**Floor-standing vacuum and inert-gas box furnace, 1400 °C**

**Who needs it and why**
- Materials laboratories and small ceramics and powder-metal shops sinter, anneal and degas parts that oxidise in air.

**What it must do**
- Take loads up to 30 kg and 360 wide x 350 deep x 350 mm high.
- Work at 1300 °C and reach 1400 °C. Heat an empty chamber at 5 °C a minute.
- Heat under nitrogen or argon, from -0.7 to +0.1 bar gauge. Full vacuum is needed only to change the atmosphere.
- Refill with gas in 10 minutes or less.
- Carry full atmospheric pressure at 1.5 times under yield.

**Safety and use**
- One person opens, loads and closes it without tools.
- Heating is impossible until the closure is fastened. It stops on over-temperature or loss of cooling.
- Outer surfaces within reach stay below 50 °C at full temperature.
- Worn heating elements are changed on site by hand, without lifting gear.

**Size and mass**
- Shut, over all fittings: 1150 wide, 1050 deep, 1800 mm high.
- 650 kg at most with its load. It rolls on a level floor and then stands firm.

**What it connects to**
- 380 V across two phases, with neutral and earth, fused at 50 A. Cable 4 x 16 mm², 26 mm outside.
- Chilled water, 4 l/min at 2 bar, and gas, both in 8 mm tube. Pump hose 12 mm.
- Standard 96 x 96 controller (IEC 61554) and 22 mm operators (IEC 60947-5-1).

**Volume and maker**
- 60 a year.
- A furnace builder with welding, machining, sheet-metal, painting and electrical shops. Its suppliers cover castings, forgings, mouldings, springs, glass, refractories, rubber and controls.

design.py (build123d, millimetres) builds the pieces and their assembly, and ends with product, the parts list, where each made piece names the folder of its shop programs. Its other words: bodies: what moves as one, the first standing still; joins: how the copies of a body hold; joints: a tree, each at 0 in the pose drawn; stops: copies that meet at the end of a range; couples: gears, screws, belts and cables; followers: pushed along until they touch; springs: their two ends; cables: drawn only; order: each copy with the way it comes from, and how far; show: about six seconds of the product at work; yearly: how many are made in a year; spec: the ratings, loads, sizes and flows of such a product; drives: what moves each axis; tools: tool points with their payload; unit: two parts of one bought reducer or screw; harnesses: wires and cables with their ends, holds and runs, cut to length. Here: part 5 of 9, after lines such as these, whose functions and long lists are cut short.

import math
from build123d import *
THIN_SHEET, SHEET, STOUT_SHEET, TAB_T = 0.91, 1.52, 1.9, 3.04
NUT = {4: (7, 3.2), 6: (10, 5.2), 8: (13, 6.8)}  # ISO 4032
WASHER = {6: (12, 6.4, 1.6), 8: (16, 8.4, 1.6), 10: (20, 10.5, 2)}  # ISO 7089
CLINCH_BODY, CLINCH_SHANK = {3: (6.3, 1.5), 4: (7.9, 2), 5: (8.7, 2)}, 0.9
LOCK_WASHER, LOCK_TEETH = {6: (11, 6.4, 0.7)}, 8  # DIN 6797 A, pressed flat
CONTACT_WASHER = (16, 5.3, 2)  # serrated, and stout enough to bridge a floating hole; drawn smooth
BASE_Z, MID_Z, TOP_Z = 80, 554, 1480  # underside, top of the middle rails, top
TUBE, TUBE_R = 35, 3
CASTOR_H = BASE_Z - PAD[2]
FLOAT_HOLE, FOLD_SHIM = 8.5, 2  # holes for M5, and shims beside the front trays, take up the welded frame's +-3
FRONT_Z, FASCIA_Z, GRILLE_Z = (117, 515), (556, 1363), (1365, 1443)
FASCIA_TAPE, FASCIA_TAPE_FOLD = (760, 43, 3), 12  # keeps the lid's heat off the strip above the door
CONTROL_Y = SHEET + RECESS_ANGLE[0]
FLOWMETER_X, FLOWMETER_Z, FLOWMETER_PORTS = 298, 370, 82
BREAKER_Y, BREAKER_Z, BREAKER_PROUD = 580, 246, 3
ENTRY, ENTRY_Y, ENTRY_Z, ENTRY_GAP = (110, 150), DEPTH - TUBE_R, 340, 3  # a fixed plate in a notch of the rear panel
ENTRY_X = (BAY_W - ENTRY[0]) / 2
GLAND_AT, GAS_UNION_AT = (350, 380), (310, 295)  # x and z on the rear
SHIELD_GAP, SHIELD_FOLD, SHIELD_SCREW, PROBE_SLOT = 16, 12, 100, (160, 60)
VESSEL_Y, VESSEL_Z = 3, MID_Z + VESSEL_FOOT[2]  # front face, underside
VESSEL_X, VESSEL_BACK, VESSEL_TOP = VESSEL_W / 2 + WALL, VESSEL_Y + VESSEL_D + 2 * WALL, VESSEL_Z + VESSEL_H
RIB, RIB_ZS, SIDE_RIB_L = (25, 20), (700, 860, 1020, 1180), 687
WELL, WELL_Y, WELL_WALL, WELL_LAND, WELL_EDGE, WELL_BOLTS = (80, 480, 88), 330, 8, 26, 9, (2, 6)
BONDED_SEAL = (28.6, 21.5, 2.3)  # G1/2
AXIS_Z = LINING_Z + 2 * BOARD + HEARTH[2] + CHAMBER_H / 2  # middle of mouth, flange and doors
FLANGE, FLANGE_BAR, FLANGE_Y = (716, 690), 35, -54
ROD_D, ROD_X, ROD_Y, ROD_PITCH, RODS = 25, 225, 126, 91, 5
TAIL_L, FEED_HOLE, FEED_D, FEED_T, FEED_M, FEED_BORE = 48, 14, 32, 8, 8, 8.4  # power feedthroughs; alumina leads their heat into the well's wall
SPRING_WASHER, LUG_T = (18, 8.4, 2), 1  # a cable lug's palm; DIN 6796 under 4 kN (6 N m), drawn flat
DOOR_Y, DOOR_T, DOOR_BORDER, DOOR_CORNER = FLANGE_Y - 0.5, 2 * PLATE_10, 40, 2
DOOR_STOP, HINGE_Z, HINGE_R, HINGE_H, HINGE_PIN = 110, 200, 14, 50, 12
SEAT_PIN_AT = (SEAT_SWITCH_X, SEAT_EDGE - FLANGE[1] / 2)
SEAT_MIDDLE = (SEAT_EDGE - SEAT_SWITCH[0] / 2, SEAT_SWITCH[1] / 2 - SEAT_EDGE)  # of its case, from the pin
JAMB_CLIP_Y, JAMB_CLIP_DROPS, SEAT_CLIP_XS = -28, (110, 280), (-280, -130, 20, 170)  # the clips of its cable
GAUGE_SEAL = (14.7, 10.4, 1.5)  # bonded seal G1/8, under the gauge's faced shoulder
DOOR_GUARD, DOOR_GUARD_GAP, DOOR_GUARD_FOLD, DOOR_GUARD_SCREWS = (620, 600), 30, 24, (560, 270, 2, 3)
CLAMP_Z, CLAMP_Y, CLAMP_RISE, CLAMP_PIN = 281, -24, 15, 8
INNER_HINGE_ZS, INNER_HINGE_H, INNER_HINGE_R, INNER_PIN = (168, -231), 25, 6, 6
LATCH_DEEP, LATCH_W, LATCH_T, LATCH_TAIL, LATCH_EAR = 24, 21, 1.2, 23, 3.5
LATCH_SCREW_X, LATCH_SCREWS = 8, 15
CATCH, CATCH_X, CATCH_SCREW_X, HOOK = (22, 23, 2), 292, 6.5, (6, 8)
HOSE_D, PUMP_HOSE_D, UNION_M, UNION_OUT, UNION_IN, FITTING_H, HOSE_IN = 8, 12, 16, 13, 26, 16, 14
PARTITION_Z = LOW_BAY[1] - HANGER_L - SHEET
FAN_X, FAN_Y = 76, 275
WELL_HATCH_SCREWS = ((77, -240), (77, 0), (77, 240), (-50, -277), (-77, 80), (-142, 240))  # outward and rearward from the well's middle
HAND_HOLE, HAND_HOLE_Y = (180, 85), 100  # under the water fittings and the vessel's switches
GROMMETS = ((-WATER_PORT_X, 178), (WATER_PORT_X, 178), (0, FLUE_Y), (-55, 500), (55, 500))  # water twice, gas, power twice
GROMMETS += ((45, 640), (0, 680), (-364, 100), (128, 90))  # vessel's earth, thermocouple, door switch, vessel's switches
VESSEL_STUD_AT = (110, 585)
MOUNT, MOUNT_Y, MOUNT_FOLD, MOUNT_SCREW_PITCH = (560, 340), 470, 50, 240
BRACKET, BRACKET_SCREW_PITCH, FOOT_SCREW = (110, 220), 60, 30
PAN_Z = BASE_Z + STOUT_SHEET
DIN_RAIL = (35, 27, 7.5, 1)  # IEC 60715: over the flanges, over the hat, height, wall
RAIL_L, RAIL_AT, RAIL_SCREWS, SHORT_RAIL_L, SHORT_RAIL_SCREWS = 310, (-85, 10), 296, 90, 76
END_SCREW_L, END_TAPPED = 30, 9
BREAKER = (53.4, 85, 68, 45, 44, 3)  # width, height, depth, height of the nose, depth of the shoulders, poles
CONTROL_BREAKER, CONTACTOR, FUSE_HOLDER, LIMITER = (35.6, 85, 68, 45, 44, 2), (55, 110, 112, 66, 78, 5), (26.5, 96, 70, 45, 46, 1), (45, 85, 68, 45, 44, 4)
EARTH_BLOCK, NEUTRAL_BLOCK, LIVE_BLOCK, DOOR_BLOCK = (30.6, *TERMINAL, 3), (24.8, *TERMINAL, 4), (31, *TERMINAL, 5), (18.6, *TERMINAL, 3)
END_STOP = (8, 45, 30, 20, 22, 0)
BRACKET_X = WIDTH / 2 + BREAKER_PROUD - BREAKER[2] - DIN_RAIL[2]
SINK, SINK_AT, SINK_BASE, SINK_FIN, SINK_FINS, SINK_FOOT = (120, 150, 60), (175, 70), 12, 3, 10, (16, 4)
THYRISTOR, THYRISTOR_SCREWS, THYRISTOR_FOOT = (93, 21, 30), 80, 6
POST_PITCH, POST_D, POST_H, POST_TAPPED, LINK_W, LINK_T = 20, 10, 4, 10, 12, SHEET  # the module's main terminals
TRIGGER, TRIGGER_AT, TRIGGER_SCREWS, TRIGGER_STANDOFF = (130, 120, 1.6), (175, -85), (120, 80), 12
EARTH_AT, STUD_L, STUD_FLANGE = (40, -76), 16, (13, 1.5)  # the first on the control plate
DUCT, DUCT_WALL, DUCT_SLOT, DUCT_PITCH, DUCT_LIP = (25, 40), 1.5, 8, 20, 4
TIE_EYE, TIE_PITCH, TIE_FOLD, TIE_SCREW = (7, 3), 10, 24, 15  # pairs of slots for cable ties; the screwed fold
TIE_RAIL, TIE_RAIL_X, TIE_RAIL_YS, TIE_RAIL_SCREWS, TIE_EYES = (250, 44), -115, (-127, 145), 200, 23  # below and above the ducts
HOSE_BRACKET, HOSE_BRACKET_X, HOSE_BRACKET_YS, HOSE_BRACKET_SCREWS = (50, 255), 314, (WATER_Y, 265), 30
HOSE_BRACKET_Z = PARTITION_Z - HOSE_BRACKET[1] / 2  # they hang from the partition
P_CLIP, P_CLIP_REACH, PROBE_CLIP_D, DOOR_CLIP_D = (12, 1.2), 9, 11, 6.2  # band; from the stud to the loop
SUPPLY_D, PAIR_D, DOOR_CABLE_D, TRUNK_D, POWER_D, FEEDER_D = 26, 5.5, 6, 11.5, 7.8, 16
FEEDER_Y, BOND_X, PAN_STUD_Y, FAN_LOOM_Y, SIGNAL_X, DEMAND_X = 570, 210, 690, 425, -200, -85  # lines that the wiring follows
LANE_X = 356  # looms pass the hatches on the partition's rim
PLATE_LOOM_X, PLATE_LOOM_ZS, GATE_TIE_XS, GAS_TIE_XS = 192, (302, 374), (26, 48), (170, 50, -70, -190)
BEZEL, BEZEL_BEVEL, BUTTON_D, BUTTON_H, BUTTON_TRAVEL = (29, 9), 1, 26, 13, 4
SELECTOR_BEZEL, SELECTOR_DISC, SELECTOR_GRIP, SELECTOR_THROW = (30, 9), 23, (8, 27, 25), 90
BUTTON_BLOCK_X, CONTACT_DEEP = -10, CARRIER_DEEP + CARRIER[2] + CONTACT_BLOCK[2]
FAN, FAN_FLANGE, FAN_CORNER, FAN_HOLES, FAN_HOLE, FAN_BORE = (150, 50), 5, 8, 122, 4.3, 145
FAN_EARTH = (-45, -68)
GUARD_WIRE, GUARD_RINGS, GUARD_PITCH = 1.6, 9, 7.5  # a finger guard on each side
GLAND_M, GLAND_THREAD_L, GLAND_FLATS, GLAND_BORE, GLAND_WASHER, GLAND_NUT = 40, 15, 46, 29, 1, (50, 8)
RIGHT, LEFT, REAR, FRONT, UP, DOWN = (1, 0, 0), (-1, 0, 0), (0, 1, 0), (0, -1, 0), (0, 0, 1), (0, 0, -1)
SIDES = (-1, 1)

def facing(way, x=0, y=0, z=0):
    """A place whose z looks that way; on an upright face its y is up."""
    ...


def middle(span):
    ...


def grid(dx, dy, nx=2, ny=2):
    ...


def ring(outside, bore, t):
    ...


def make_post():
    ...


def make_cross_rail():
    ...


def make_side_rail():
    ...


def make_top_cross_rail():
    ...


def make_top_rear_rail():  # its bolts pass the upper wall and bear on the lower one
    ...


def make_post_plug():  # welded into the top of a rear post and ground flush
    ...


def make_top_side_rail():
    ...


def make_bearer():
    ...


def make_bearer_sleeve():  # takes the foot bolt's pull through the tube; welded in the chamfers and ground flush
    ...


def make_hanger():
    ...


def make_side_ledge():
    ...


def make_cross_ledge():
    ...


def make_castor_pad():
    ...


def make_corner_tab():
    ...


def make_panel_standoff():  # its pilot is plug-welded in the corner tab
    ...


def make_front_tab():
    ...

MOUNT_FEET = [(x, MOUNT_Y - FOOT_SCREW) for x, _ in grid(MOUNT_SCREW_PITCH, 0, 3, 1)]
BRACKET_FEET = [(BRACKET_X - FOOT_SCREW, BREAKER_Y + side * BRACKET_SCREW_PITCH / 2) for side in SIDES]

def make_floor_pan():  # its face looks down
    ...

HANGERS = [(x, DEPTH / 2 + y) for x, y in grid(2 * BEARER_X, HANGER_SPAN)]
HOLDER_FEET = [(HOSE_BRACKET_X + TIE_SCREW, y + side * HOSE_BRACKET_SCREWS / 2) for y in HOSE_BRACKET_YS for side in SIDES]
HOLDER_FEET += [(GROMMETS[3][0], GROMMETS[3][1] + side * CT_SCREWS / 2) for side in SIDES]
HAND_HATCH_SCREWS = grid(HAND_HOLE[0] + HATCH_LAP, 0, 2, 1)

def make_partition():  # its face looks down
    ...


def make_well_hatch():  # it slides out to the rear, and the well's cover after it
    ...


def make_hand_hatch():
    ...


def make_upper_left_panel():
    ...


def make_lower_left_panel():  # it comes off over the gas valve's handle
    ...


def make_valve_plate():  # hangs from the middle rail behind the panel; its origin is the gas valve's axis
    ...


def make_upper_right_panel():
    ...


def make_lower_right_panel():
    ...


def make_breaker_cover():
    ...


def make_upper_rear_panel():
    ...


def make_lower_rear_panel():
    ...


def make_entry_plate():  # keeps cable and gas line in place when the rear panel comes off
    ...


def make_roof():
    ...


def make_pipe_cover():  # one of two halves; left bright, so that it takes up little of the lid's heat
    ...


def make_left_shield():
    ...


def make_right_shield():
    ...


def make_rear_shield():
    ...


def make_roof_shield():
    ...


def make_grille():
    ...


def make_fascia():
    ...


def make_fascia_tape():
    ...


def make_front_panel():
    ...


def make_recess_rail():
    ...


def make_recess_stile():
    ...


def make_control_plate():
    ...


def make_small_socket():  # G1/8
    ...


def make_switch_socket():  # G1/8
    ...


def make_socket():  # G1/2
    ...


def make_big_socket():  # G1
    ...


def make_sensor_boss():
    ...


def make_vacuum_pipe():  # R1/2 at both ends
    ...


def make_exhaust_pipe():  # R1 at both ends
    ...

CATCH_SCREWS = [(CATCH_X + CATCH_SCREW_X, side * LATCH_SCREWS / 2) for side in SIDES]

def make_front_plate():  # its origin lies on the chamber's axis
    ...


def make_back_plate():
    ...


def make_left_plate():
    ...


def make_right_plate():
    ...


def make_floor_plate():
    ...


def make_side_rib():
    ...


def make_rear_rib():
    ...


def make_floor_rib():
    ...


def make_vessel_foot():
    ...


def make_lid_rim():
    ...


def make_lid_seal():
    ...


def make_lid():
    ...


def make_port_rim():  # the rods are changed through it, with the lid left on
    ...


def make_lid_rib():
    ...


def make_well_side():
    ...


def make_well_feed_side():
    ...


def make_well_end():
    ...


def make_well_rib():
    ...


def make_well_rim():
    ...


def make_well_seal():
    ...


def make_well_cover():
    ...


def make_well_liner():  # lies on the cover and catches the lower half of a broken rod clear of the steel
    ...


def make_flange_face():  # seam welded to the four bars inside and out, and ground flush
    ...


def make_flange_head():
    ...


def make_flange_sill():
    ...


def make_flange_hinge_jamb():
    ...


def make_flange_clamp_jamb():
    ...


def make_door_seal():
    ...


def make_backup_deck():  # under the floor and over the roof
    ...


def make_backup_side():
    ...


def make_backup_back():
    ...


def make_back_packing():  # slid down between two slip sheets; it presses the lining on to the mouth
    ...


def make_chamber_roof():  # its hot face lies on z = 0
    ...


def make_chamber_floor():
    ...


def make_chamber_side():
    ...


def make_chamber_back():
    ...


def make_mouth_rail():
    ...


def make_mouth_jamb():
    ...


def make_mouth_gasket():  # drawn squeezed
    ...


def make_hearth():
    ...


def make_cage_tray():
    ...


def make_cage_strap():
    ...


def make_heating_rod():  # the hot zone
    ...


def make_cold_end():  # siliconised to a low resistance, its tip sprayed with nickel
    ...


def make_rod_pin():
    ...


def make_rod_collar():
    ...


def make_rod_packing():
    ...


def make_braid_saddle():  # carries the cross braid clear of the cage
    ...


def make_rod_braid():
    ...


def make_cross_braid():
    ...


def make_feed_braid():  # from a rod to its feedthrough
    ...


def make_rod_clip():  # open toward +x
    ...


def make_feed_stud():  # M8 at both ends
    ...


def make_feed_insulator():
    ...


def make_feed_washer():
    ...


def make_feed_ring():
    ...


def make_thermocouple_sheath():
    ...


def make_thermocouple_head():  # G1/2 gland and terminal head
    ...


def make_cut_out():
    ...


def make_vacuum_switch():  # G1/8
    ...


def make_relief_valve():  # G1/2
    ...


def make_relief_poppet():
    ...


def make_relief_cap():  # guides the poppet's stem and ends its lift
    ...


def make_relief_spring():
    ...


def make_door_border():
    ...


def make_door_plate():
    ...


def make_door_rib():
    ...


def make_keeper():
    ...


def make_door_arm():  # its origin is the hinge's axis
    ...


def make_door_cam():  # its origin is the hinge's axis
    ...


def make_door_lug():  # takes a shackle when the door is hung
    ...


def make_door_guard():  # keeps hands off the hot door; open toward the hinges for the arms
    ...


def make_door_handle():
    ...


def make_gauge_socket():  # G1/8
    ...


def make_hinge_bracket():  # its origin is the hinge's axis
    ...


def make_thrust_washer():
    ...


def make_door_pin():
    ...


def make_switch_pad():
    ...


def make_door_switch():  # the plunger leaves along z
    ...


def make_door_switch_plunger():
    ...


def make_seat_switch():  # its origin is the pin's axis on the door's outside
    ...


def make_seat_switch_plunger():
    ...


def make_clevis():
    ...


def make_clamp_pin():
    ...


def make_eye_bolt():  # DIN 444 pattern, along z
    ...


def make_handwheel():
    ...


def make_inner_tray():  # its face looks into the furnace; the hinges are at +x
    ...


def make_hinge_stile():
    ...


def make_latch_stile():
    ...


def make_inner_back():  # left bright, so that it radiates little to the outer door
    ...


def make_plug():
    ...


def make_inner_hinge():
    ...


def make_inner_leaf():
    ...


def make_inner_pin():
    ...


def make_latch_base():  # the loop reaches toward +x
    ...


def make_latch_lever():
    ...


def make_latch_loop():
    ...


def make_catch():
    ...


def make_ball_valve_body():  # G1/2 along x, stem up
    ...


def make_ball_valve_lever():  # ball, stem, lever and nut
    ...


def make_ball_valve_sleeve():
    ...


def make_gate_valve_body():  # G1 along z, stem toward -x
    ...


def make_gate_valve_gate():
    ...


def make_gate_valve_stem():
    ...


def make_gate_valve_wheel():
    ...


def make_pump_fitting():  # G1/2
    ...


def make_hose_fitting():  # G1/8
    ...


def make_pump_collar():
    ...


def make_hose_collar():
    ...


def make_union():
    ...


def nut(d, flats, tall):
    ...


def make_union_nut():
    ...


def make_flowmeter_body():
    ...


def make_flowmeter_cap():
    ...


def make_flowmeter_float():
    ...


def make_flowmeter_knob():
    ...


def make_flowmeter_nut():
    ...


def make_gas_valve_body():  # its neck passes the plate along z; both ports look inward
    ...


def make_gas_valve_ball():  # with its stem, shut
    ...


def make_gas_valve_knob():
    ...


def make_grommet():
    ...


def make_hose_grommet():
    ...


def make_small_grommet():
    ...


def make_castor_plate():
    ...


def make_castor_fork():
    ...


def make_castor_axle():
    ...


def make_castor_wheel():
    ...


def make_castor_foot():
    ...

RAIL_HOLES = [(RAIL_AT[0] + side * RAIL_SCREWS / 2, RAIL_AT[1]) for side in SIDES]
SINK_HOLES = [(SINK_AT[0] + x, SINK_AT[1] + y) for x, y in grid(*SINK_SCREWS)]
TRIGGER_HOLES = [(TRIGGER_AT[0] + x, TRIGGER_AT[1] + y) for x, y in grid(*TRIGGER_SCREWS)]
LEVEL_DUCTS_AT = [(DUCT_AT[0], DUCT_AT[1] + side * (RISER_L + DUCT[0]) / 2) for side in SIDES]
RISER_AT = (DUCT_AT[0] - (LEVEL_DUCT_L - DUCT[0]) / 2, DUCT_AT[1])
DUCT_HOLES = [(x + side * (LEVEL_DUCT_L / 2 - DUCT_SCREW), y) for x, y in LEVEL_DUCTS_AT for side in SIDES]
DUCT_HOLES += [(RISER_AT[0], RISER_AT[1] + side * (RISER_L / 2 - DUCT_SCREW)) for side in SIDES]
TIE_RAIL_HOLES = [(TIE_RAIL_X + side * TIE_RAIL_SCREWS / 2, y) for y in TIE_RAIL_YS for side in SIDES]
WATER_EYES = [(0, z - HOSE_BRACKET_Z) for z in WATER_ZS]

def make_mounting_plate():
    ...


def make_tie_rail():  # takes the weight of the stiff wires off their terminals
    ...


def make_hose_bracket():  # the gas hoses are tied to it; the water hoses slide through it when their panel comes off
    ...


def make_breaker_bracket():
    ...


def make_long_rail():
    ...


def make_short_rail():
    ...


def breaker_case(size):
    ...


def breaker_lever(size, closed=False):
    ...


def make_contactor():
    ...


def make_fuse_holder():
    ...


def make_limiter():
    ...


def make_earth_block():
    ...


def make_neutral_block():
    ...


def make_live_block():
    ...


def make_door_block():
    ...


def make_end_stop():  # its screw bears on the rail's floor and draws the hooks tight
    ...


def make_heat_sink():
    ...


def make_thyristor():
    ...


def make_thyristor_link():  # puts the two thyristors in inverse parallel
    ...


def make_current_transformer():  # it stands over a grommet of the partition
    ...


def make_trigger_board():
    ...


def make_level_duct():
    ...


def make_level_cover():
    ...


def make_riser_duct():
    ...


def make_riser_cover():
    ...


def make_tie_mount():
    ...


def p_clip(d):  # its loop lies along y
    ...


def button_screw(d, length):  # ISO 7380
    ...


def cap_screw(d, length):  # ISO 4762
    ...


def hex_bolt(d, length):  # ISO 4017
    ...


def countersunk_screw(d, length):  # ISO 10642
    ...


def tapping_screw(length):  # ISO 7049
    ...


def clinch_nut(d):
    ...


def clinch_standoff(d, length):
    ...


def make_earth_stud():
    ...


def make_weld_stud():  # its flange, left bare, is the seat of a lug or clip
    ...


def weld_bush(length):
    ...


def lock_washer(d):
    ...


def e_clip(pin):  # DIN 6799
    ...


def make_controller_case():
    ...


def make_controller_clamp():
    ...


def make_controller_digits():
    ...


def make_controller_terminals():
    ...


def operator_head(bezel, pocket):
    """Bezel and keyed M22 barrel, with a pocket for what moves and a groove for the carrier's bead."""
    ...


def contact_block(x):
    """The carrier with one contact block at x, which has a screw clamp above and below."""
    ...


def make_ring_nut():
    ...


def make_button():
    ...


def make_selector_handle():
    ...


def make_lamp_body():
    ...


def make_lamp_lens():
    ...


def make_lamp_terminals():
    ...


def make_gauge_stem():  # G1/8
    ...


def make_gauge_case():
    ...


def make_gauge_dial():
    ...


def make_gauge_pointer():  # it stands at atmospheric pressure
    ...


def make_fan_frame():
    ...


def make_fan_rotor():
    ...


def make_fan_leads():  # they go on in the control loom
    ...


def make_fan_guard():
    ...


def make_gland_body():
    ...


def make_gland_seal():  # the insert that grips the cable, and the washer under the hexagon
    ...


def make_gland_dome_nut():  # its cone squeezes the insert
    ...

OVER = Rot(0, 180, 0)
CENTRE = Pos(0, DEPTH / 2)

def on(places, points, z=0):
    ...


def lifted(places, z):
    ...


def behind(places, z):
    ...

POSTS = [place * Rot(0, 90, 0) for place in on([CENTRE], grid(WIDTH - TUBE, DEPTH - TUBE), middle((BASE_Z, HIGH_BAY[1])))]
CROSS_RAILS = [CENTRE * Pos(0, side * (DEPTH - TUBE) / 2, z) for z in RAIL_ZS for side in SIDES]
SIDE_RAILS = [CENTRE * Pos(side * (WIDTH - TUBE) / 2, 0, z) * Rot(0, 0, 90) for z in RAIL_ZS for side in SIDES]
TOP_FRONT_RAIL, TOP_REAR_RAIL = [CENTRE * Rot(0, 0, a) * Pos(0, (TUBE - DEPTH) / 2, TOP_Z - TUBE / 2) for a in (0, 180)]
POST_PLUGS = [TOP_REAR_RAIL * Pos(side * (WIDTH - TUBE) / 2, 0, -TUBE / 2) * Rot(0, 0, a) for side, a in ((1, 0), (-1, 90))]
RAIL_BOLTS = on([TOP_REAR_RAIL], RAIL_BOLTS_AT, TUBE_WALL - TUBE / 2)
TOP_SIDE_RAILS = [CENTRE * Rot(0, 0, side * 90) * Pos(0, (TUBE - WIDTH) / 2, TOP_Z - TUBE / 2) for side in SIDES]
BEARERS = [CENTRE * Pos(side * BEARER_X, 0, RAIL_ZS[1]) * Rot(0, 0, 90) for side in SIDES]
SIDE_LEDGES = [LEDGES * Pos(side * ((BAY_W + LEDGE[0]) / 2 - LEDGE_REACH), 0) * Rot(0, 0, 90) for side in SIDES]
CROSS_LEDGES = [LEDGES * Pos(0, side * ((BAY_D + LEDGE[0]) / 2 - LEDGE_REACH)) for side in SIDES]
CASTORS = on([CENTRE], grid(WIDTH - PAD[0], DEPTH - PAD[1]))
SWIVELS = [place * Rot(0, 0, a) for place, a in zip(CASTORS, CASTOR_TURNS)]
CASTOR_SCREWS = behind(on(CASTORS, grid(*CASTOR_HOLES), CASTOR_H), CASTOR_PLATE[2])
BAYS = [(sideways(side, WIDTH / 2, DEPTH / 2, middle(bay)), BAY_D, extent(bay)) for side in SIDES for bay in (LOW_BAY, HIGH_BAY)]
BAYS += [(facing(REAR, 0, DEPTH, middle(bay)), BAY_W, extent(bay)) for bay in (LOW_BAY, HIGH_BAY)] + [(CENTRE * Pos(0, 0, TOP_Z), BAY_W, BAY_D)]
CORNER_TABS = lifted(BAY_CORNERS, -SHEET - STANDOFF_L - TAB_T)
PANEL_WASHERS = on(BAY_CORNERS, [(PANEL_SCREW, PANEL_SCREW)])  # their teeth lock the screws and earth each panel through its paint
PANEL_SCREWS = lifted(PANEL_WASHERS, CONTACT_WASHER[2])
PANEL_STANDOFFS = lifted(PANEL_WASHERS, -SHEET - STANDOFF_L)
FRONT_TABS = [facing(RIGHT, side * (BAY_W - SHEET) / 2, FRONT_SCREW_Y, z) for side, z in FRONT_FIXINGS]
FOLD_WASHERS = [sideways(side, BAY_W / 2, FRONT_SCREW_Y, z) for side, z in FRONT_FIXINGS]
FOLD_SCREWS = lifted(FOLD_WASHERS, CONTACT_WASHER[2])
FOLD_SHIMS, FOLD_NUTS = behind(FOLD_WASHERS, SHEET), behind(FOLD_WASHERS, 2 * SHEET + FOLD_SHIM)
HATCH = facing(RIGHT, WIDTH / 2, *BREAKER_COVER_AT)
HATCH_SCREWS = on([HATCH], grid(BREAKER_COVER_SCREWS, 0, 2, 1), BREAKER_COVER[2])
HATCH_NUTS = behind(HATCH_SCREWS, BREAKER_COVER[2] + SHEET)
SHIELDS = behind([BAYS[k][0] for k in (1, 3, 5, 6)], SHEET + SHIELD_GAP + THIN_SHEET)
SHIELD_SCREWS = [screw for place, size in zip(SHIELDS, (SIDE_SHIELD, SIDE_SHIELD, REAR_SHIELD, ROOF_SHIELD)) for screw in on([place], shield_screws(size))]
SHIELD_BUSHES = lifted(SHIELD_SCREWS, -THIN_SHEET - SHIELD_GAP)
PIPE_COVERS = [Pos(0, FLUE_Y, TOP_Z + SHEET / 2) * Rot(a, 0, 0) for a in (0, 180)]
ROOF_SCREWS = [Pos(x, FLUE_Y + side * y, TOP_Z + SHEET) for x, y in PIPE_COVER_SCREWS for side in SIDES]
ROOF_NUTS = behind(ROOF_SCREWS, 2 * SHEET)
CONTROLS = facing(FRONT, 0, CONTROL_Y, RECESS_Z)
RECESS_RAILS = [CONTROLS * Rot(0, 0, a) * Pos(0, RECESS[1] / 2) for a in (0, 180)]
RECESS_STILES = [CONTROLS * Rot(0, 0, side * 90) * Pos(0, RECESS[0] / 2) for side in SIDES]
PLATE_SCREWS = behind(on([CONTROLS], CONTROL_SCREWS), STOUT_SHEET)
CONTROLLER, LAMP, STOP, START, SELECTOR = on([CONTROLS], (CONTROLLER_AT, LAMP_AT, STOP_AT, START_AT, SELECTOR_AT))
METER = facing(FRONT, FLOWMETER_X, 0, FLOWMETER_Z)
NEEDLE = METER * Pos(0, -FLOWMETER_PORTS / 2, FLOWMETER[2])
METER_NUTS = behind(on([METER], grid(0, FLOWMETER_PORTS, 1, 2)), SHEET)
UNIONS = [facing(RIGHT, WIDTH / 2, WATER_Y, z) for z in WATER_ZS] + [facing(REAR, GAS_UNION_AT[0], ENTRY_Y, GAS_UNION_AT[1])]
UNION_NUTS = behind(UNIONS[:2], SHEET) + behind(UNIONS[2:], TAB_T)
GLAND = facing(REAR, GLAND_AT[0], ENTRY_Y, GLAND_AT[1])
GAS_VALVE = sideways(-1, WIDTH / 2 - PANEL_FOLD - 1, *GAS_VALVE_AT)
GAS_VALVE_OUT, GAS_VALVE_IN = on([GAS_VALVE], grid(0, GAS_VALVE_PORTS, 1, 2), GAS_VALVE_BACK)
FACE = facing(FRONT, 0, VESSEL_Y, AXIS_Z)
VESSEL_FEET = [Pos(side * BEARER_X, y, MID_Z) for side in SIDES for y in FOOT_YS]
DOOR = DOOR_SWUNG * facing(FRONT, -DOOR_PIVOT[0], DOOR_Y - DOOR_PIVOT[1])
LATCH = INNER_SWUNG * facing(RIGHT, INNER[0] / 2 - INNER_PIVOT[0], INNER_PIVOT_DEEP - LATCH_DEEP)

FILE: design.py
LATCH_FIXINGS = on([LATCH], [(LATCH_SCREW_X, side * LATCH_SCREWS / 2) for side in SIDES], LATCH_T)
CATCH_FIXINGS = on([FACE], CATCH_SCREWS, CATCH[2])

# Lower bay
HANGER_SCREWS = [facing(DOWN, x, y, PARTITION_Z) for x, y in HANGERS]
GROMMET_PLACES = [facing(DOWN, x, y, PARTITION_Z) for x, y in GROMMETS]
CT_SEAT = GROMMET_PLACES[3]
WELL_HATCHES = [Pos(side * ROD_X, WELL_Y, PARTITION_Z - TAB_T / 2) * turn for side, turn in zip(SIDES, (OVER, Rot()))]
HAND_HATCH = facing(DOWN, 0, HAND_HOLE_Y, PARTITION_Z - TAB_T / 2)
HATCH_FIXINGS = [facing(DOWN, side * (ROD_X + x), WELL_Y + y, PARTITION_Z - TAB_T) for side in SIDES for x, y in WELL_HATCH_SCREWS]
HATCH_FIXINGS += on([HAND_HATCH], HAND_HATCH_SCREWS, TAB_T / 2)
PARTITION_NUTS = behind(HATCH_FIXINGS, TAB_T + SHEET)
FANS = [facing(DOWN, side * FAN_X, FAN_Y, PARTITION_Z) for side in SIDES]
FAN_SCREWS = on(FANS, grid(FAN_HOLES, FAN_HOLES), FAN[1] + GUARD_WIRE)
FAN_LUGS = on(FANS, [FAN_EARTH], FAN[1])
FAN_NUTS = behind(FAN_SCREWS, GUARD_WIRE + FAN[1] + SHEET)
FAN_GUARDS = lifted(FANS, FAN[1]) + behind(FANS, SHEET + CLINCH_BODY[4][1])
GUARD_NUTS = lifted(FAN_NUTS, CLINCH_BODY[4][1] + GUARD_WIRE)
PAN_SCREWS = [Pos(x, y, PAN_Z + t) for feet, t in ((MOUNT_FEET, STOUT_SHEET), (BRACKET_FEET, TAB_T)) for x, y in feet]
PAN_NUTS = behind([Pos(x, y, PAN_Z) for x, y in MOUNT_FEET + BRACKET_FEET], STOUT_SHEET)
GEAR = facing(REAR, 0, MOUNT_Y, PAN_Z + MOUNT[1] / 2)
GEAR_SCREWS = on([GEAR], RAIL_HOLES, DIN_RAIL[3]) + on([GEAR], SINK_HOLES, SINK_FOOT[1]) + on([GEAR], DUCT_HOLES, DUCT_WALL)
GEAR_NUTS = behind(on([GEAR], RAIL_HOLES + SINK_HOLES + DUCT_HOLES), STOUT_SHEET)
LEVEL_DUCTS, RISER = on([GEAR], LEVEL_DUCTS_AT), GEAR * Pos(*RISER_AT) * Rot(0, 0, 90)
SINK_TOP = GEAR * Pos(*SINK_AT, SINK[2])
MODULE_SCREWS = on([SINK_TOP], grid(0, THYRISTOR_SCREWS, 1, 2), THYRISTOR_FOOT)
LINK = SINK_TOP * Pos(0, -POST_PITCH / 2, THYRISTOR[2])
LINE_LUG, LOAD_LUG = SINK_TOP * Pos(0, 0, THYRISTOR[2] + LINK_T), SINK_TOP * Pos(0, POST_PITCH, THYRISTOR[2])
POST_SCREWS = [LINK * Pos(0, -POST_PITCH / 2, LINK_T)] + lifted([LINE_LUG, LOAD_LUG], LUG_T)
BOARD_STANDOFFS = on([GEAR], TRIGGER_HOLES, -STOUT_SHEET)
BOARD_SCREWS = lifted(BOARD_STANDOFFS, TRIGGER_STANDOFF + TRIGGER[2])
BREAKER_RAIL = facing(RIGHT, BRACKET_X, BREAKER_Y, BREAKER_Z)
MAIN_BREAKER = BREAKER_RAIL * Pos(0, 0, DIN_RAIL[2])
BREAKER_SCREWS = on([BREAKER_RAIL], grid(SHORT_RAIL_SCREWS, 0, 2, 1), DIN_RAIL[3])
BREAKER_NUTS = behind(BREAKER_SCREWS, DIN_RAIL[3] + TAB_T)
ROW = {"Earth block": EARTH_BLOCK, "Neutral block": NEUTRAL_BLOCK, "Live block": LIVE_BLOCK, "Door block": DOOR_BLOCK,
       "Limiter": LIMITER, "Control breaker": CONTROL_BREAKER, "Contactor": CONTACTOR, "Fuse holder": FUSE_HOLDER}
ROW_WIDTHS = [size[0] for size in ROW.values()]
ROW_MIDDLE = GEAR * Pos(*RAIL_AT, DIN_RAIL[2])
IN_ROW = {name: ROW_MIDDLE * Pos(sum(ROW_WIDTHS[:k]) + (ROW_WIDTHS[k] - sum(ROW_WIDTHS)) / 2, 0) for k, name in enumerate(ROW)}
END_STOPS = on([ROW_MIDDLE], grid(sum(ROW_WIDTHS) + END_STOP[0], 0, 2, 1)) + on([MAIN_BREAKER], grid(BREAKER[0] + END_STOP[0], 0, 2, 1))
END_SCREWS = lifted(END_STOPS, END_SCREW_L + DIN_RAIL[3] - DIN_RAIL[2])

# Earth studs, clips and tie mounts
PLATE_STUD = behind([CONTROLS * Pos(*EARTH_AT)], STOUT_SHEET)[0]
EARTH_STUDS = lifted([Pos(290, PAN_STUD_Y, PAN_Z), Pos(BOND_X, PAN_STUD_Y, PAN_Z), facing(DOWN, *VESSEL_STUD_AT, VESSEL_Z)],
                     STUD_FLANGE[1])  # supply, frame, vessel
EARTH_STUDS += [PLATE_STUD]
PROBE_CLIPS = [facing(REAR, P_CLIP_REACH + PROBE_CLIP_D / 2, VESSEL_BACK + RIB[0] + STUD_FLANGE[1], z) for z in RIB_ZS[:2]]
DOOR_CLIP_LOOP = Pos(-P_CLIP_REACH - DOOR_CLIP_D / 2, 0)  # from the cable to the clip's stud
DOOR_CABLE_CLIPS = [facing(LEFT, -VESSEL_X - STUD_FLANGE[1], y, z) * Rot(0, 0, turn) * DOOR_CLIP_LOOP
                    for y, z, turn in ((GROMMETS[7][1], 635, 0), (GROMMETS[7][1], middle(RIB_ZS[:2]), 0), (70, AXIS_Z, -90))]
SEAT_CLIPS = [DOOR * Pos(x, SEAT_PIN_AT[1] + SEAT_MIDDLE[1], DOOR_T + STUD_FLANGE[1]) * Rot(0, 0, -90) * DOOR_CLIP_LOOP for x in SEAT_CLIP_XS]
JAMB_CLIPS = [facing(LEFT, -FLANGE[0] / 2, JAMB_CLIP_Y, AXIS_Z - drop) * Rot(0, 0, 180) for drop in JAMB_CLIP_DROPS]
JAMB_SCREWS, CABLE_CLIPS = lifted(JAMB_CLIPS, P_CLIP[1]), DOOR_CABLE_CLIPS + JAMB_CLIPS + SEAT_CLIPS
WELD_STUDS = EARTH_STUDS[:3] + PROBE_CLIPS + DOOR_CABLE_CLIPS + SEAT_CLIPS
EARTH_LUGS = lifted(EARTH_STUDS, LOCK_WASHER[6][2])  # on a toothed washer
LUG_WASHERS = lifted(EARTH_LUGS, LUG_T)
EARTH_NUTS, CLIP_NUTS = lifted(LUG_WASHERS, WASHER[6][2]), lifted(WELD_STUDS[3:], P_CLIP[1])
TIE_RAILS = [GEAR * Pos(TIE_RAIL_X, y + TIE_SCREW, TIE_RAIL[1] / 2) * facing(REAR) for y in TIE_RAIL_YS]
HOSE_BRACKETS = [facing(LEFT, HOSE_BRACKET_X, y, HOSE_BRACKET_Z) for y in HOSE_BRACKET_YS]
HOSE_GROMMETS = on(HOSE_BRACKETS[:1], WATER_EYES)
HOLDER_SCREWS = behind(on([GEAR], TIE_RAIL_HOLES), STOUT_SHEET) + [facing(DOWN, x, y, PARTITION_Z - TAB_T) for x, y in HOLDER_FEET]
HOLDER_NUTS = on([GEAR], TIE_RAIL_HOLES, SHEET) + [Pos(x, y, PARTITION_Z + SHEET) for x, y in HOLDER_FEET]
TRUNK_X, MOUNT_TOP = -RISER_AT[0], PAN_Z + MOUNT[1]
TIES = {  # the mount, the way of the bundle, its diameter, and what the mount sticks on
    "feeder": (Pos(250, FEEDER_Y, PAN_Z), LEFT, FEEDER_D, "Floor pan-1"),
    "feeder_right": (Pos(345, 500, PAN_Z), LEFT, FEEDER_D, "Floor pan-1"),
    "feeder_left": (Pos(120, FEEDER_Y, PAN_Z), LEFT, FEEDER_D, "Floor pan-1"),
    "bond": (Pos(BOND_X, 615, PAN_Z), FRONT, POWER_D, "Floor pan-1"),
    "supply_earth": (facing(REAR, BRACKET_X - 15, BREAKER_Y + BRACKET[0] / 2, 225), DOWN, POWER_D, "Breaker bracket-1"),
    **{f"trunk{k}": (facing(DOWN, LANE_X, y, PARTITION_Z), FRONT, TRUNK_D, "Partition-1") for k, y in enumerate((370, 230, 90), 1)},
    "trunk_rear": (Pos(TRUNK_X + 10, MOUNT_Y - 15, MOUNT_TOP), FRONT, FEEDER_D, "Mounting plate-1"),
    "trunk_front": (facing(REAR, 280, SHEET, 468), LEFT, TRUNK_D, "Front panel-1"),
    "plate": (facing(REAR, PLATE_LOOM_X, CONTROL_Y + STOUT_SHEET, 425), DOWN, TRUNK_D, "Control plate-1"),
    "plate_middle": (facing(REAR, 10, CONTROL_Y + STOUT_SHEET, PLATE_LOOM_ZS[1]), LEFT, 4, "Control plate-1"),
    "fans": (facing(DOWN, 115, FAN_LOOM_Y, PARTITION_Z), LEFT, 10, "Partition-1"),
    "fans_middle": (facing(DOWN, -15, FAN_LOOM_Y, PARTITION_Z), LEFT, 9, "Partition-1"),
    "door_top": (Pos(-160, MOUNT_Y - 15, MOUNT_TOP), LEFT, DOOR_CABLE_D, "Mounting plate-1"),
    "door_corner": (Pos(-265, MOUNT_Y - 15, MOUNT_TOP), LEFT, DOOR_CABLE_D, "Mounting plate-1"),
    **{f"door_tie{k}": (facing(DOWN, -LANE_X, y, PARTITION_Z), FRONT, DOOR_CABLE_D, "Partition-1") for k, y in enumerate((370, 230), 1)},
    "probe": (facing(DOWN, 0, 525, PARTITION_Z), FRONT, PAIR_D, "Partition-1"),
    "demand": (facing(REAR, DEMAND_X, MOUNT_Y, 295), UP, 9, "Mounting plate-1"),
    "demand_top": (facing(REAR, DEMAND_X, MOUNT_Y, 375), UP, 9, "Mounting plate-1"),
    "board_tie": (facing(REAR, -63, MOUNT_Y, 150), LEFT, PAIR_D, "Mounting plate-1"),
    **{f"gate{k}": (SINK_TOP * Pos(x, 12 - SINK[1] / 2), UP, PAIR_D, "Heat sink-1") for k, x in enumerate(GATE_TIE_XS, 1)},
    **{f"signal{k}": (facing(FRONT, SIGNAL_X / 2, MOUNT_Y - STOUT_SHEET, z), DOWN, 9, "Mounting plate-1") for k, z in enumerate((320, 180), 1)},
    **{f"signal{k}": (Pos((k - 1) * SIGNAL_X / 4, y, PAN_Z), FRONT, 9, "Floor pan-1") for k, y in enumerate((390, 250, 110), 3)},
    "signal_front": (facing(REAR, SIGNAL_X, SHEET, 220), UP, 9, "Front panel-1"),
    "gas": (facing(RIGHT, MOUNT[0] / 2, MOUNT_Y - 15, GAS_UNION_AT[1]), FRONT, HOSE_D, "Mounting plate-1"),
    **{f"{name}{k}": (facing(FRONT, x, MOUNT_Y - STOUT_SHEET, port.position.Z), LEFT, HOSE_D, "Mounting plate-1")
       for name, port, xs in (("metered", GAS_VALVE_IN, GAS_TIE_XS), ("admitted", GAS_VALVE_OUT, GAS_TIE_XS[-1:])) for k, x in enumerate(xs, 1)},
}
TIE_MOUNTS = [place for place, *_ in TIES.values()]


if __name__ == "__main__":
    post = make_post()
    cross_rail = make_cross_rail()
    side_rail = make_side_rail()
    top_cross_rail = make_top_cross_rail()
    top_rear_rail = make_top_rear_rail()
    post_plug = make_post_plug()
    top_rail_bolt = cap_screw(8, 16)
    top_side_rail = make_top_side_rail()
    bearer = make_bearer()
    bearer_sleeve = make_bearer_sleeve()
    hanger = make_hanger()
    side_ledge = make_side_ledge()
    cross_ledge = make_cross_ledge()
    castor_pad = make_castor_pad()
    corner_tab = make_corner_tab()
    front_tab = make_front_tab()
    entry_plate = make_entry_plate()
    floor_pan = make_floor_pan()
    panel_standoff = make_panel_standoff()
    pan_nut = clinch_nut(5)
    castor_plate = make_castor_plate()
    castor_fork = make_castor_fork()
    castor_axle = make_castor_axle()
    castor_wheel = make_castor_wheel()
    castor_foot = make_castor_foot()
    castor_screw = hex_bolt(8, 12)
    lower_left_panel = make_lower_left_panel()
    upper_left_panel = make_upper_left_panel()
    lower_right_panel = make_lower_right_panel()
    upper_right_panel = make_upper_right_panel()
    lower_rear_panel = make_lower_rear_panel()
    upper_rear_panel = make_upper_rear_panel()
    roof = make_roof()
    pipe_cover = make_pipe_cover()
    pipe_cover_screw = button_screw(4, 6)
    pipe_cover_nut = clinch_nut(4)
    panel_washer = ring(*CONTACT_WASHER)
    fold_shim = ring(*CONTACT_WASHER[:2], FOLD_SHIM)
    fold_screw = button_screw(5, 12)
    panel_screw = button_screw(5, 10)
    sheet_screw = button_screw(5, 8)
    shield_bush = weld_bush(SHIELD_GAP)
    left_shield = make_left_shield()
    right_shield = make_right_shield()
    rear_shield = make_rear_shield()
    roof_shield = make_roof_shield()
    front_panel = make_front_panel()
    fascia = make_fascia()
    fascia_tape = make_fascia_tape()
    grille = make_grille()
    breaker_cover = make_breaker_cover()
    cover_screw = countersunk_screw(3, 6)
    cover_nut = clinch_nut(3)
    recess_rail = make_recess_rail()
    recess_stile = make_recess_stile()
    control_plate = make_control_plate()
    control_plate_screw = button_screw(3, 6)
    controller_case = make_controller_case()
    controller_clamp = make_controller_clamp()
    controller_digits = make_controller_digits()
    controller_terminals = make_controller_terminals()
    button_barrel = operator_head(BEZEL, BUTTON_D)
    button = make_button()
    ring_nut = make_ring_nut()
    button_block = contact_block(BUTTON_BLOCK_X)
    selector_head = operator_head(SELECTOR_BEZEL, SELECTOR_DISC)
    selector_handle = make_selector_handle()
    selector_contacts = contact_block(0)
    lamp_body = make_lamp_body()
    lamp_lens = make_lamp_lens()
    lamp_terminals = make_lamp_terminals()
    flowmeter_body = make_flowmeter_body()
    flowmeter_cap = make_flowmeter_cap()
    flowmeter_float = make_flowmeter_float()
    flowmeter_knob = make_flowmeter_knob()
    flowmeter_nut = make_flowmeter_nut()
    union = make_union()
    union_collar = make_hose_collar()
    union_nut = make_union_nut()
    valve_plate = make_valve_plate()
    gas_valve_body = make_gas_valve_body()
    gas_valve_ball = make_gas_valve_ball()
    gas_valve_knob = make_gas_valve_knob()
    gland_body = make_gland_body()
    gland_seal = make_gland_seal()
    gland_dome_nut = make_gland_dome_nut()
    gland_locknut = nut(GLAND_M, *GLAND_NUT)
    front_plate = make_front_plate()
    back_plate = make_back_plate()
    left_plate = make_left_plate()
    right_plate = make_right_plate()
    floor_plate = make_floor_plate()
    side_rib = make_side_rib()
    rear_rib = make_rear_rib()
    floor_rib = make_floor_rib()
    vessel_foot = make_vessel_foot()
    foot_washer = ring(*WASHER[10])
    foot_bolt = hex_bolt(10, 55)
    lid_rim = make_lid_rim()
    lid_seal = make_lid_seal()
    lid = make_lid()
    port_rim = make_port_rim()
    lid_rib = make_lid_rib()
    lid_bolt = hex_bolt(8, 16)
    well_side = make_well_side()
    well_feed_side = make_well_feed_side()
    well_end = make_well_end()
    well_rib = make_well_rib()
    well_rim = make_well_rim()
    well_seal = make_well_seal()
    well_cover = make_well_cover()
    well_liner = make_well_liner()
    well_bolt = hex_bolt(6, 16)
    small_socket = make_small_socket()
    switch_socket = make_switch_socket()
    socket_piece = make_socket()
    big_socket = make_big_socket()
    hose_fitting = make_hose_fitting()
    sensor_boss = make_sensor_boss()
    cut_out = make_cut_out()
    vacuum_switch = make_vacuum_switch()
    flange_face = make_flange_face()
    flange_sill = make_flange_sill()
    flange_head = make_flange_head()
    flange_hinge_jamb = make_flange_hinge_jamb()
    flange_clamp_jamb = make_flange_clamp_jamb()
    door_seal = make_door_seal()
    vacuum_pipe = make_vacuum_pipe()
    ball_valve_body = make_ball_valve_body()
    ball_valve_lever = make_ball_valve_lever()
    ball_valve_sleeve = make_ball_valve_sleeve()
    pump_fitting = make_pump_fitting()
    pump_collar = make_pump_collar()
    exhaust_pipe = make_exhaust_pipe()
    gate_valve_body = make_gate_valve_body()
    gate_valve_gate = make_gate_valve_gate()
    gate_valve_stem = make_gate_valve_stem()
    gate_valve_wheel = make_gate_valve_wheel()
    relief_valve = make_relief_valve()
    relief_poppet = make_relief_poppet()
    relief_spring = make_relief_spring()
    relief_cap = make_relief_cap()
    port_washer = ring(*BONDED_SEAL)
    thermocouple_head = make_thermocouple_head()
    thermocouple_sheath = make_thermocouple_sheath()
    mouth_rail = make_mouth_rail()
    mouth_jamb = make_mouth_jamb()
    mouth_gasket = make_mouth_gasket()
    cage_tray = make_cage_tray()
    cage_strap = make_cage_strap()
    strap_screw = tapping_screw(6.5)
    backup_deck = make_backup_deck()
    backup_side = make_backup_side()
    backup_back = make_backup_back()
    back_packing = make_back_packing()
    chamber_floor = make_chamber_floor()
    chamber_roof = make_chamber_roof()
    chamber_side = make_chamber_side()
    chamber_back = make_chamber_back()
    hearth = make_hearth()
    rod_collar = make_rod_collar()
    rod_packing = make_rod_packing()
    heating_rod = make_heating_rod()
    cold_end = make_cold_end()
    rod_pin = make_rod_pin()
    braid_saddle = make_braid_saddle()
    rod_braid = make_rod_braid()
    cross_braid = make_cross_braid()
    feed_braid = make_feed_braid()
    rod_clip = make_rod_clip()
    feed_stud = make_feed_stud()
    feed_insulator = make_feed_insulator()
    feed_washer = make_feed_washer()
    feed_ring = make_feed_ring()
    stud_washer = ring(*WASHER[FEED_M])
    spring_washer = ring(*SPRING_WASHER)
    stud_nut = nut(FEED_M, *NUT[FEED_M])
    door_border = make_door_border()
    door_plate = make_door_plate()
    door_rib = make_door_rib()
    keeper = make_keeper()

    door_arm = make_door_arm()
    door_cam = make_door_cam()
    door_lug = make_door_lug()
    door_bush = weld_bush(DOOR_GUARD_GAP)
    door_guard = make_door_guard()
    door_handle = make_door_handle()
    handle_screw = button_screw(6, 12)
    gauge_socket = make_gauge_socket()
    gauge_washer = ring(*GAUGE_SEAL)
    gauge_stem = make_gauge_stem()
    gauge_case = make_gauge_case()
    gauge_dial = make_gauge_dial()
    gauge_pointer = make_gauge_pointer()
    hinge_bracket = make_hinge_bracket()
    bracket_screw = cap_screw(8, 35)
    thrust_washer = make_thrust_washer()
    door_pin = make_door_pin()
    door_pin_clip = e_clip(HINGE_PIN)
    switch_pad = make_switch_pad()
    door_switch = make_door_switch()
    door_switch_plunger = make_door_switch_plunger()
    switch_screw = cap_screw(4, 35)
    seat_switch = make_seat_switch()
    seat_switch_plunger = make_seat_switch_plunger()
    seat_switch_screw = cap_screw(4, 20)
    clip_screw = button_screw(6, 10)
    small_grommet = make_small_grommet()
    clevis = make_clevis()
    clevis_screw = button_screw(6, 16)
    clamp_pin = make_clamp_pin()
    clamp_pin_clip = e_clip(CLAMP_PIN)
    eye_bolt = make_eye_bolt()
    handwheel = make_handwheel()
    inner_tray = make_inner_tray()
    inner_back = make_inner_back()
    plug = make_plug()
    tray_screw = tapping_screw(9.5)
    inner_hinge = make_inner_hinge()
    inner_hinge_screw = cap_screw(6, 16)
    inner_leaf = make_inner_leaf()
    leaf_screw = button_screw(4, 10)
    hinge_stile = make_hinge_stile()
    latch_stile = make_latch_stile()
    inner_pin = make_inner_pin()
    inner_pin_clip = e_clip(INNER_PIN)
    latch_base = make_latch_base()
    latch_lever = make_latch_lever()
    latch_loop = make_latch_loop()
    latch_screw = button_screw(3, 6)
    catch = make_catch()
    partition = make_partition()
    well_hatch = make_well_hatch()
    hand_hatch = make_hand_hatch()
    grommet_piece = make_grommet()
    hose_grommet = make_hose_grommet()
    fan_frame = make_fan_frame()
    fan_rotor = make_fan_rotor()
    fan_leads = make_fan_leads()
    fan_guard = make_fan_guard()
    guard_nut = nut(4, *NUT[4])
    fan_screw = cap_screw(4, 65)
    fan_earth_screw = button_screw(4, 6)
    fan_nut = clinch_nut(4)
    mounting_plate = make_mounting_plate()
    tie_rail = make_tie_rail()
    hose_bracket = make_hose_bracket()
    breaker_bracket = make_breaker_bracket()
    long_rail = make_long_rail()
    heat_sink = make_heat_sink()
    mounting_screw = button_screw(4, 10)
    thyristor = make_thyristor()
    thyristor_screw = cap_screw(5, 16)
    thyristor_link = make_thyristor_link()
    current_transformer = make_current_transformer()
    post_screw = button_screw(5, 10)
    trigger_board = make_trigger_board()
    board_standoff = clinch_standoff(3, TRIGGER_STANDOFF)
    earth_stud = make_earth_stud()
    weld_stud = make_weld_stud()
    lug_washer = ring(*WASHER[6])
    earth_washer = lock_washer(6)
    earth_nut = nut(6, *NUT[6])
    probe_clip = p_clip(PROBE_CLIP_D)
    door_cable_clip = p_clip(DOOR_CLIP_D)
    tie_mount = make_tie_mount()
    level_duct = make_level_duct()
    level_cover = make_level_cover()
    riser_duct = make_riser_duct()
    riser_cover = make_riser_cover()
    earth_block = make_earth_block()
    neutral_block = make_neutral_block()
    live_block = make_live_block()
    door_block = make_door_block()
    control_breaker = breaker_case(CONTROL_BREAKER)
    control_toggle = breaker_lever(CONTROL_BREAKER, closed=True)
    limiter = make_limiter()
    contactor = make_contactor()
    fuse_holder = make_fuse_holder()
    end_stop = make_end_stop()
    end_screw = cap_screw(3, END_SCREW_L)
    short_rail = make_short_rail()
    breaker = breaker_case(BREAKER)
    breaker_toggle = breaker_lever(BREAKER)

    assembly = Compound(children=[
        *[place * post for place in POSTS],  # Post
        *[place * cross_rail for place in CROSS_RAILS],  # Cross rail
        *[place * side_rail for place in SIDE_RAILS],  # Side rail
        TOP_FRONT_RAIL * top_cross_rail,  # Top cross rail-1
        TOP_REAR_RAIL * top_rear_rail,  # Top rear rail-1
        *[place * post_plug for place in POST_PLUGS],  # Post plug
        *[place * top_rail_bolt for place in RAIL_BOLTS],  # Top rail bolt
        *[place * top_side_rail for place in TOP_SIDE_RAILS],  # Top side rail
        *[place * bearer for place in BEARERS],  # Bearer
        *[place * bearer_sleeve for place in lifted(VESSEL_FEET, -TUBE)],  # Bearer sleeve
        *[place * hanger for place in behind(HANGER_SCREWS, SHEET)],  # Hanger
        *[place * side_ledge for place in SIDE_LEDGES],  # Side ledge
        *[place * cross_ledge for place in CROSS_LEDGES],  # Cross ledge
        *[place * castor_pad for place in lifted(CASTORS, CASTOR_H)],  # Castor pad
        *[place * corner_tab for place in CORNER_TABS],  # Corner tab
        *[place * front_tab for place in FRONT_TABS],  # Front tab
        facing(REAR, ENTRY_X, ENTRY_Y, ENTRY_Z) * entry_plate,  # Entry plate-1
        CENTRE * facing(DOWN, z=BASE_Z) * floor_pan,  # Floor pan-1
        *[place * panel_standoff for place in PANEL_STANDOFFS],  # Panel standoff
        *[place * pan_nut for place in PAN_NUTS],  # Pan nut
        *[place * castor_plate for place in CASTORS],  # Castor plate
        *[place * castor_fork for place in SWIVELS],  # Castor fork
        *[place * castor_axle for place in SWIVELS],  # Castor axle
        *[place * castor_wheel for place in SWIVELS],  # Castor wheel
        *[place * castor_foot for place in SWIVELS],  # Castor foot
        *[place * castor_screw for place in CASTOR_SCREWS],  # Castor screw
        BAYS[0][0] * lower_left_panel,  # Lower left panel-1
        BAYS[1][0] * upper_left_panel,  # Upper left panel-1
        BAYS[2][0] * lower_right_panel,  # Lower right panel-1
        BAYS[3][0] * upper_right_panel,  # Upper right panel-1
        BAYS[4][0] * lower_rear_panel,  # Lower rear panel-1
        BAYS[5][0] * upper_rear_panel,  # Upper rear panel-1
        BAYS[6][0] * roof,  # Roof-1
        *[place * pipe_cover for place in PIPE_COVERS],  # Pipe cover
        *[place * pipe_cover_screw for place in ROOF_SCREWS],  # Pipe cover screw
        *[place * pipe_cover_nut for place in ROOF_NUTS],  # Pipe cover nut
        *[place * panel_washer for place in PANEL_WASHERS],  # Panel washer
        *[place * panel_screw for place in PANEL_SCREWS],  # Panel screw
        *[place * shield_bush for place in SHIELD_BUSHES],  # Shield bush
        SHIELDS[0] * left_shield,  # Left shield-1
        SHIELDS[1] * right_shield,  # Right shield-1
        SHIELDS[2] * rear_shield,  # Rear shield-1
        SHIELDS[3] * roof_shield,  # Roof shield-1
        *[place * sheet_screw for place in SHIELD_SCREWS],  # Shield screw
        facing(FRONT, z=middle(FRONT_Z)) * front_panel,  # Front panel-1
        facing(FRONT, z=middle(FASCIA_Z)) * fascia,  # Fascia-1
        facing(FRONT, 0, SHEET, FASCIA_Z[1] - SHEET - FASCIA_TAPE[1] / 2) * fascia_tape,  # Fascia tape-1
        facing(FRONT, z=middle(GRILLE_Z)) * grille,  # Grille-1
        *[place * pan_nut for place in FOLD_NUTS],  # Fold nut
        *[place * panel_washer for place in FOLD_WASHERS],  # Fold washer
        *[place * fold_shim for place in FOLD_SHIMS],  # Fold shim
        *[place * fold_screw for place in FOLD_SCREWS],  # Fold screw
        HATCH * breaker_cover,  # Breaker cover-1
        *[place * cover_screw for place in HATCH_SCREWS],  # Cover screw
        *[place * cover_nut for place in HATCH_NUTS],  # Cover nut
        *[place * recess_rail for place in RECESS_RAILS],  # Recess rail
        *[place * recess_stile for place in RECESS_STILES],  # Recess stile
        CONTROLS * control_plate,  # Control plate-1
        *[place * control_plate_screw for place in PLATE_SCREWS],  # Control plate screw
        CONTROLLER * controller_case,  # Controller case-1
        CONTROLLER * controller_clamp,  # Controller clamp-1
        CONTROLLER * controller_digits,  # Controller digits-1
        CONTROLLER * controller_terminals,  # Controller terminals-1
        STOP * button_barrel,  # Stop barrel-1
        STOP * button,  # Stop button-1
        STOP * ring_nut,  # Stop nut-1
        STOP * button_block,  # Stop blocks-1
        START * button_barrel,  # Start barrel-1
        START * button,  # Start button-1
        START * ring_nut,  # Start nut-1
        START * button_block,  # Start blocks-1
        SELECTOR * selector_head,  # Selector head-1
        SELECTOR * ring_nut,  # Selector nut-1
        SELECTOR * selector_handle,  # Selector handle-1
        SELECTOR * selector_contacts,  # Selector contacts-1
        LAMP * lamp_body,  # Lamp body-1
        LAMP * lamp_lens,  # Lamp lens-1
        LAMP * ring_nut,  # Lamp nut-1
        LAMP * lamp_terminals,  # Lamp terminals-1
        METER * flowmeter_body,  # Flowmeter body-1
        NEEDLE * Pos(0, FLOWMETER_PORTS) * flowmeter_cap,  # Flowmeter cap-1
        METER * flowmeter_float,  # Flowmeter float-1
        NEEDLE * flowmeter_knob,  # Flowmeter knob-1
        *[place * flowmeter_nut for place in METER_NUTS],  # Flowmeter nut
        *[place * union for place in UNIONS],  # Union
        *[place * union_collar for place in lifted(UNIONS, UNION_OUT)],  # Union collar
        *[place * union_nut for place in UNION_NUTS],  # Union nut
        GAS_VALVE * valve_plate,  # Valve plate-1
        GAS_VALVE * gas_valve_body,  # Gas valve body-1
        GAS_VALVE * gas_valve_ball,  # Gas valve ball-1
        GAS_VALVE * gas_valve_knob,  # Gas valve knob-1
        GAS_VALVE * union_nut,  # Gas valve nut-1
        GLAND * gland_body,  # Gland body-1
        GLAND * gland_seal,  # Gland seal-1
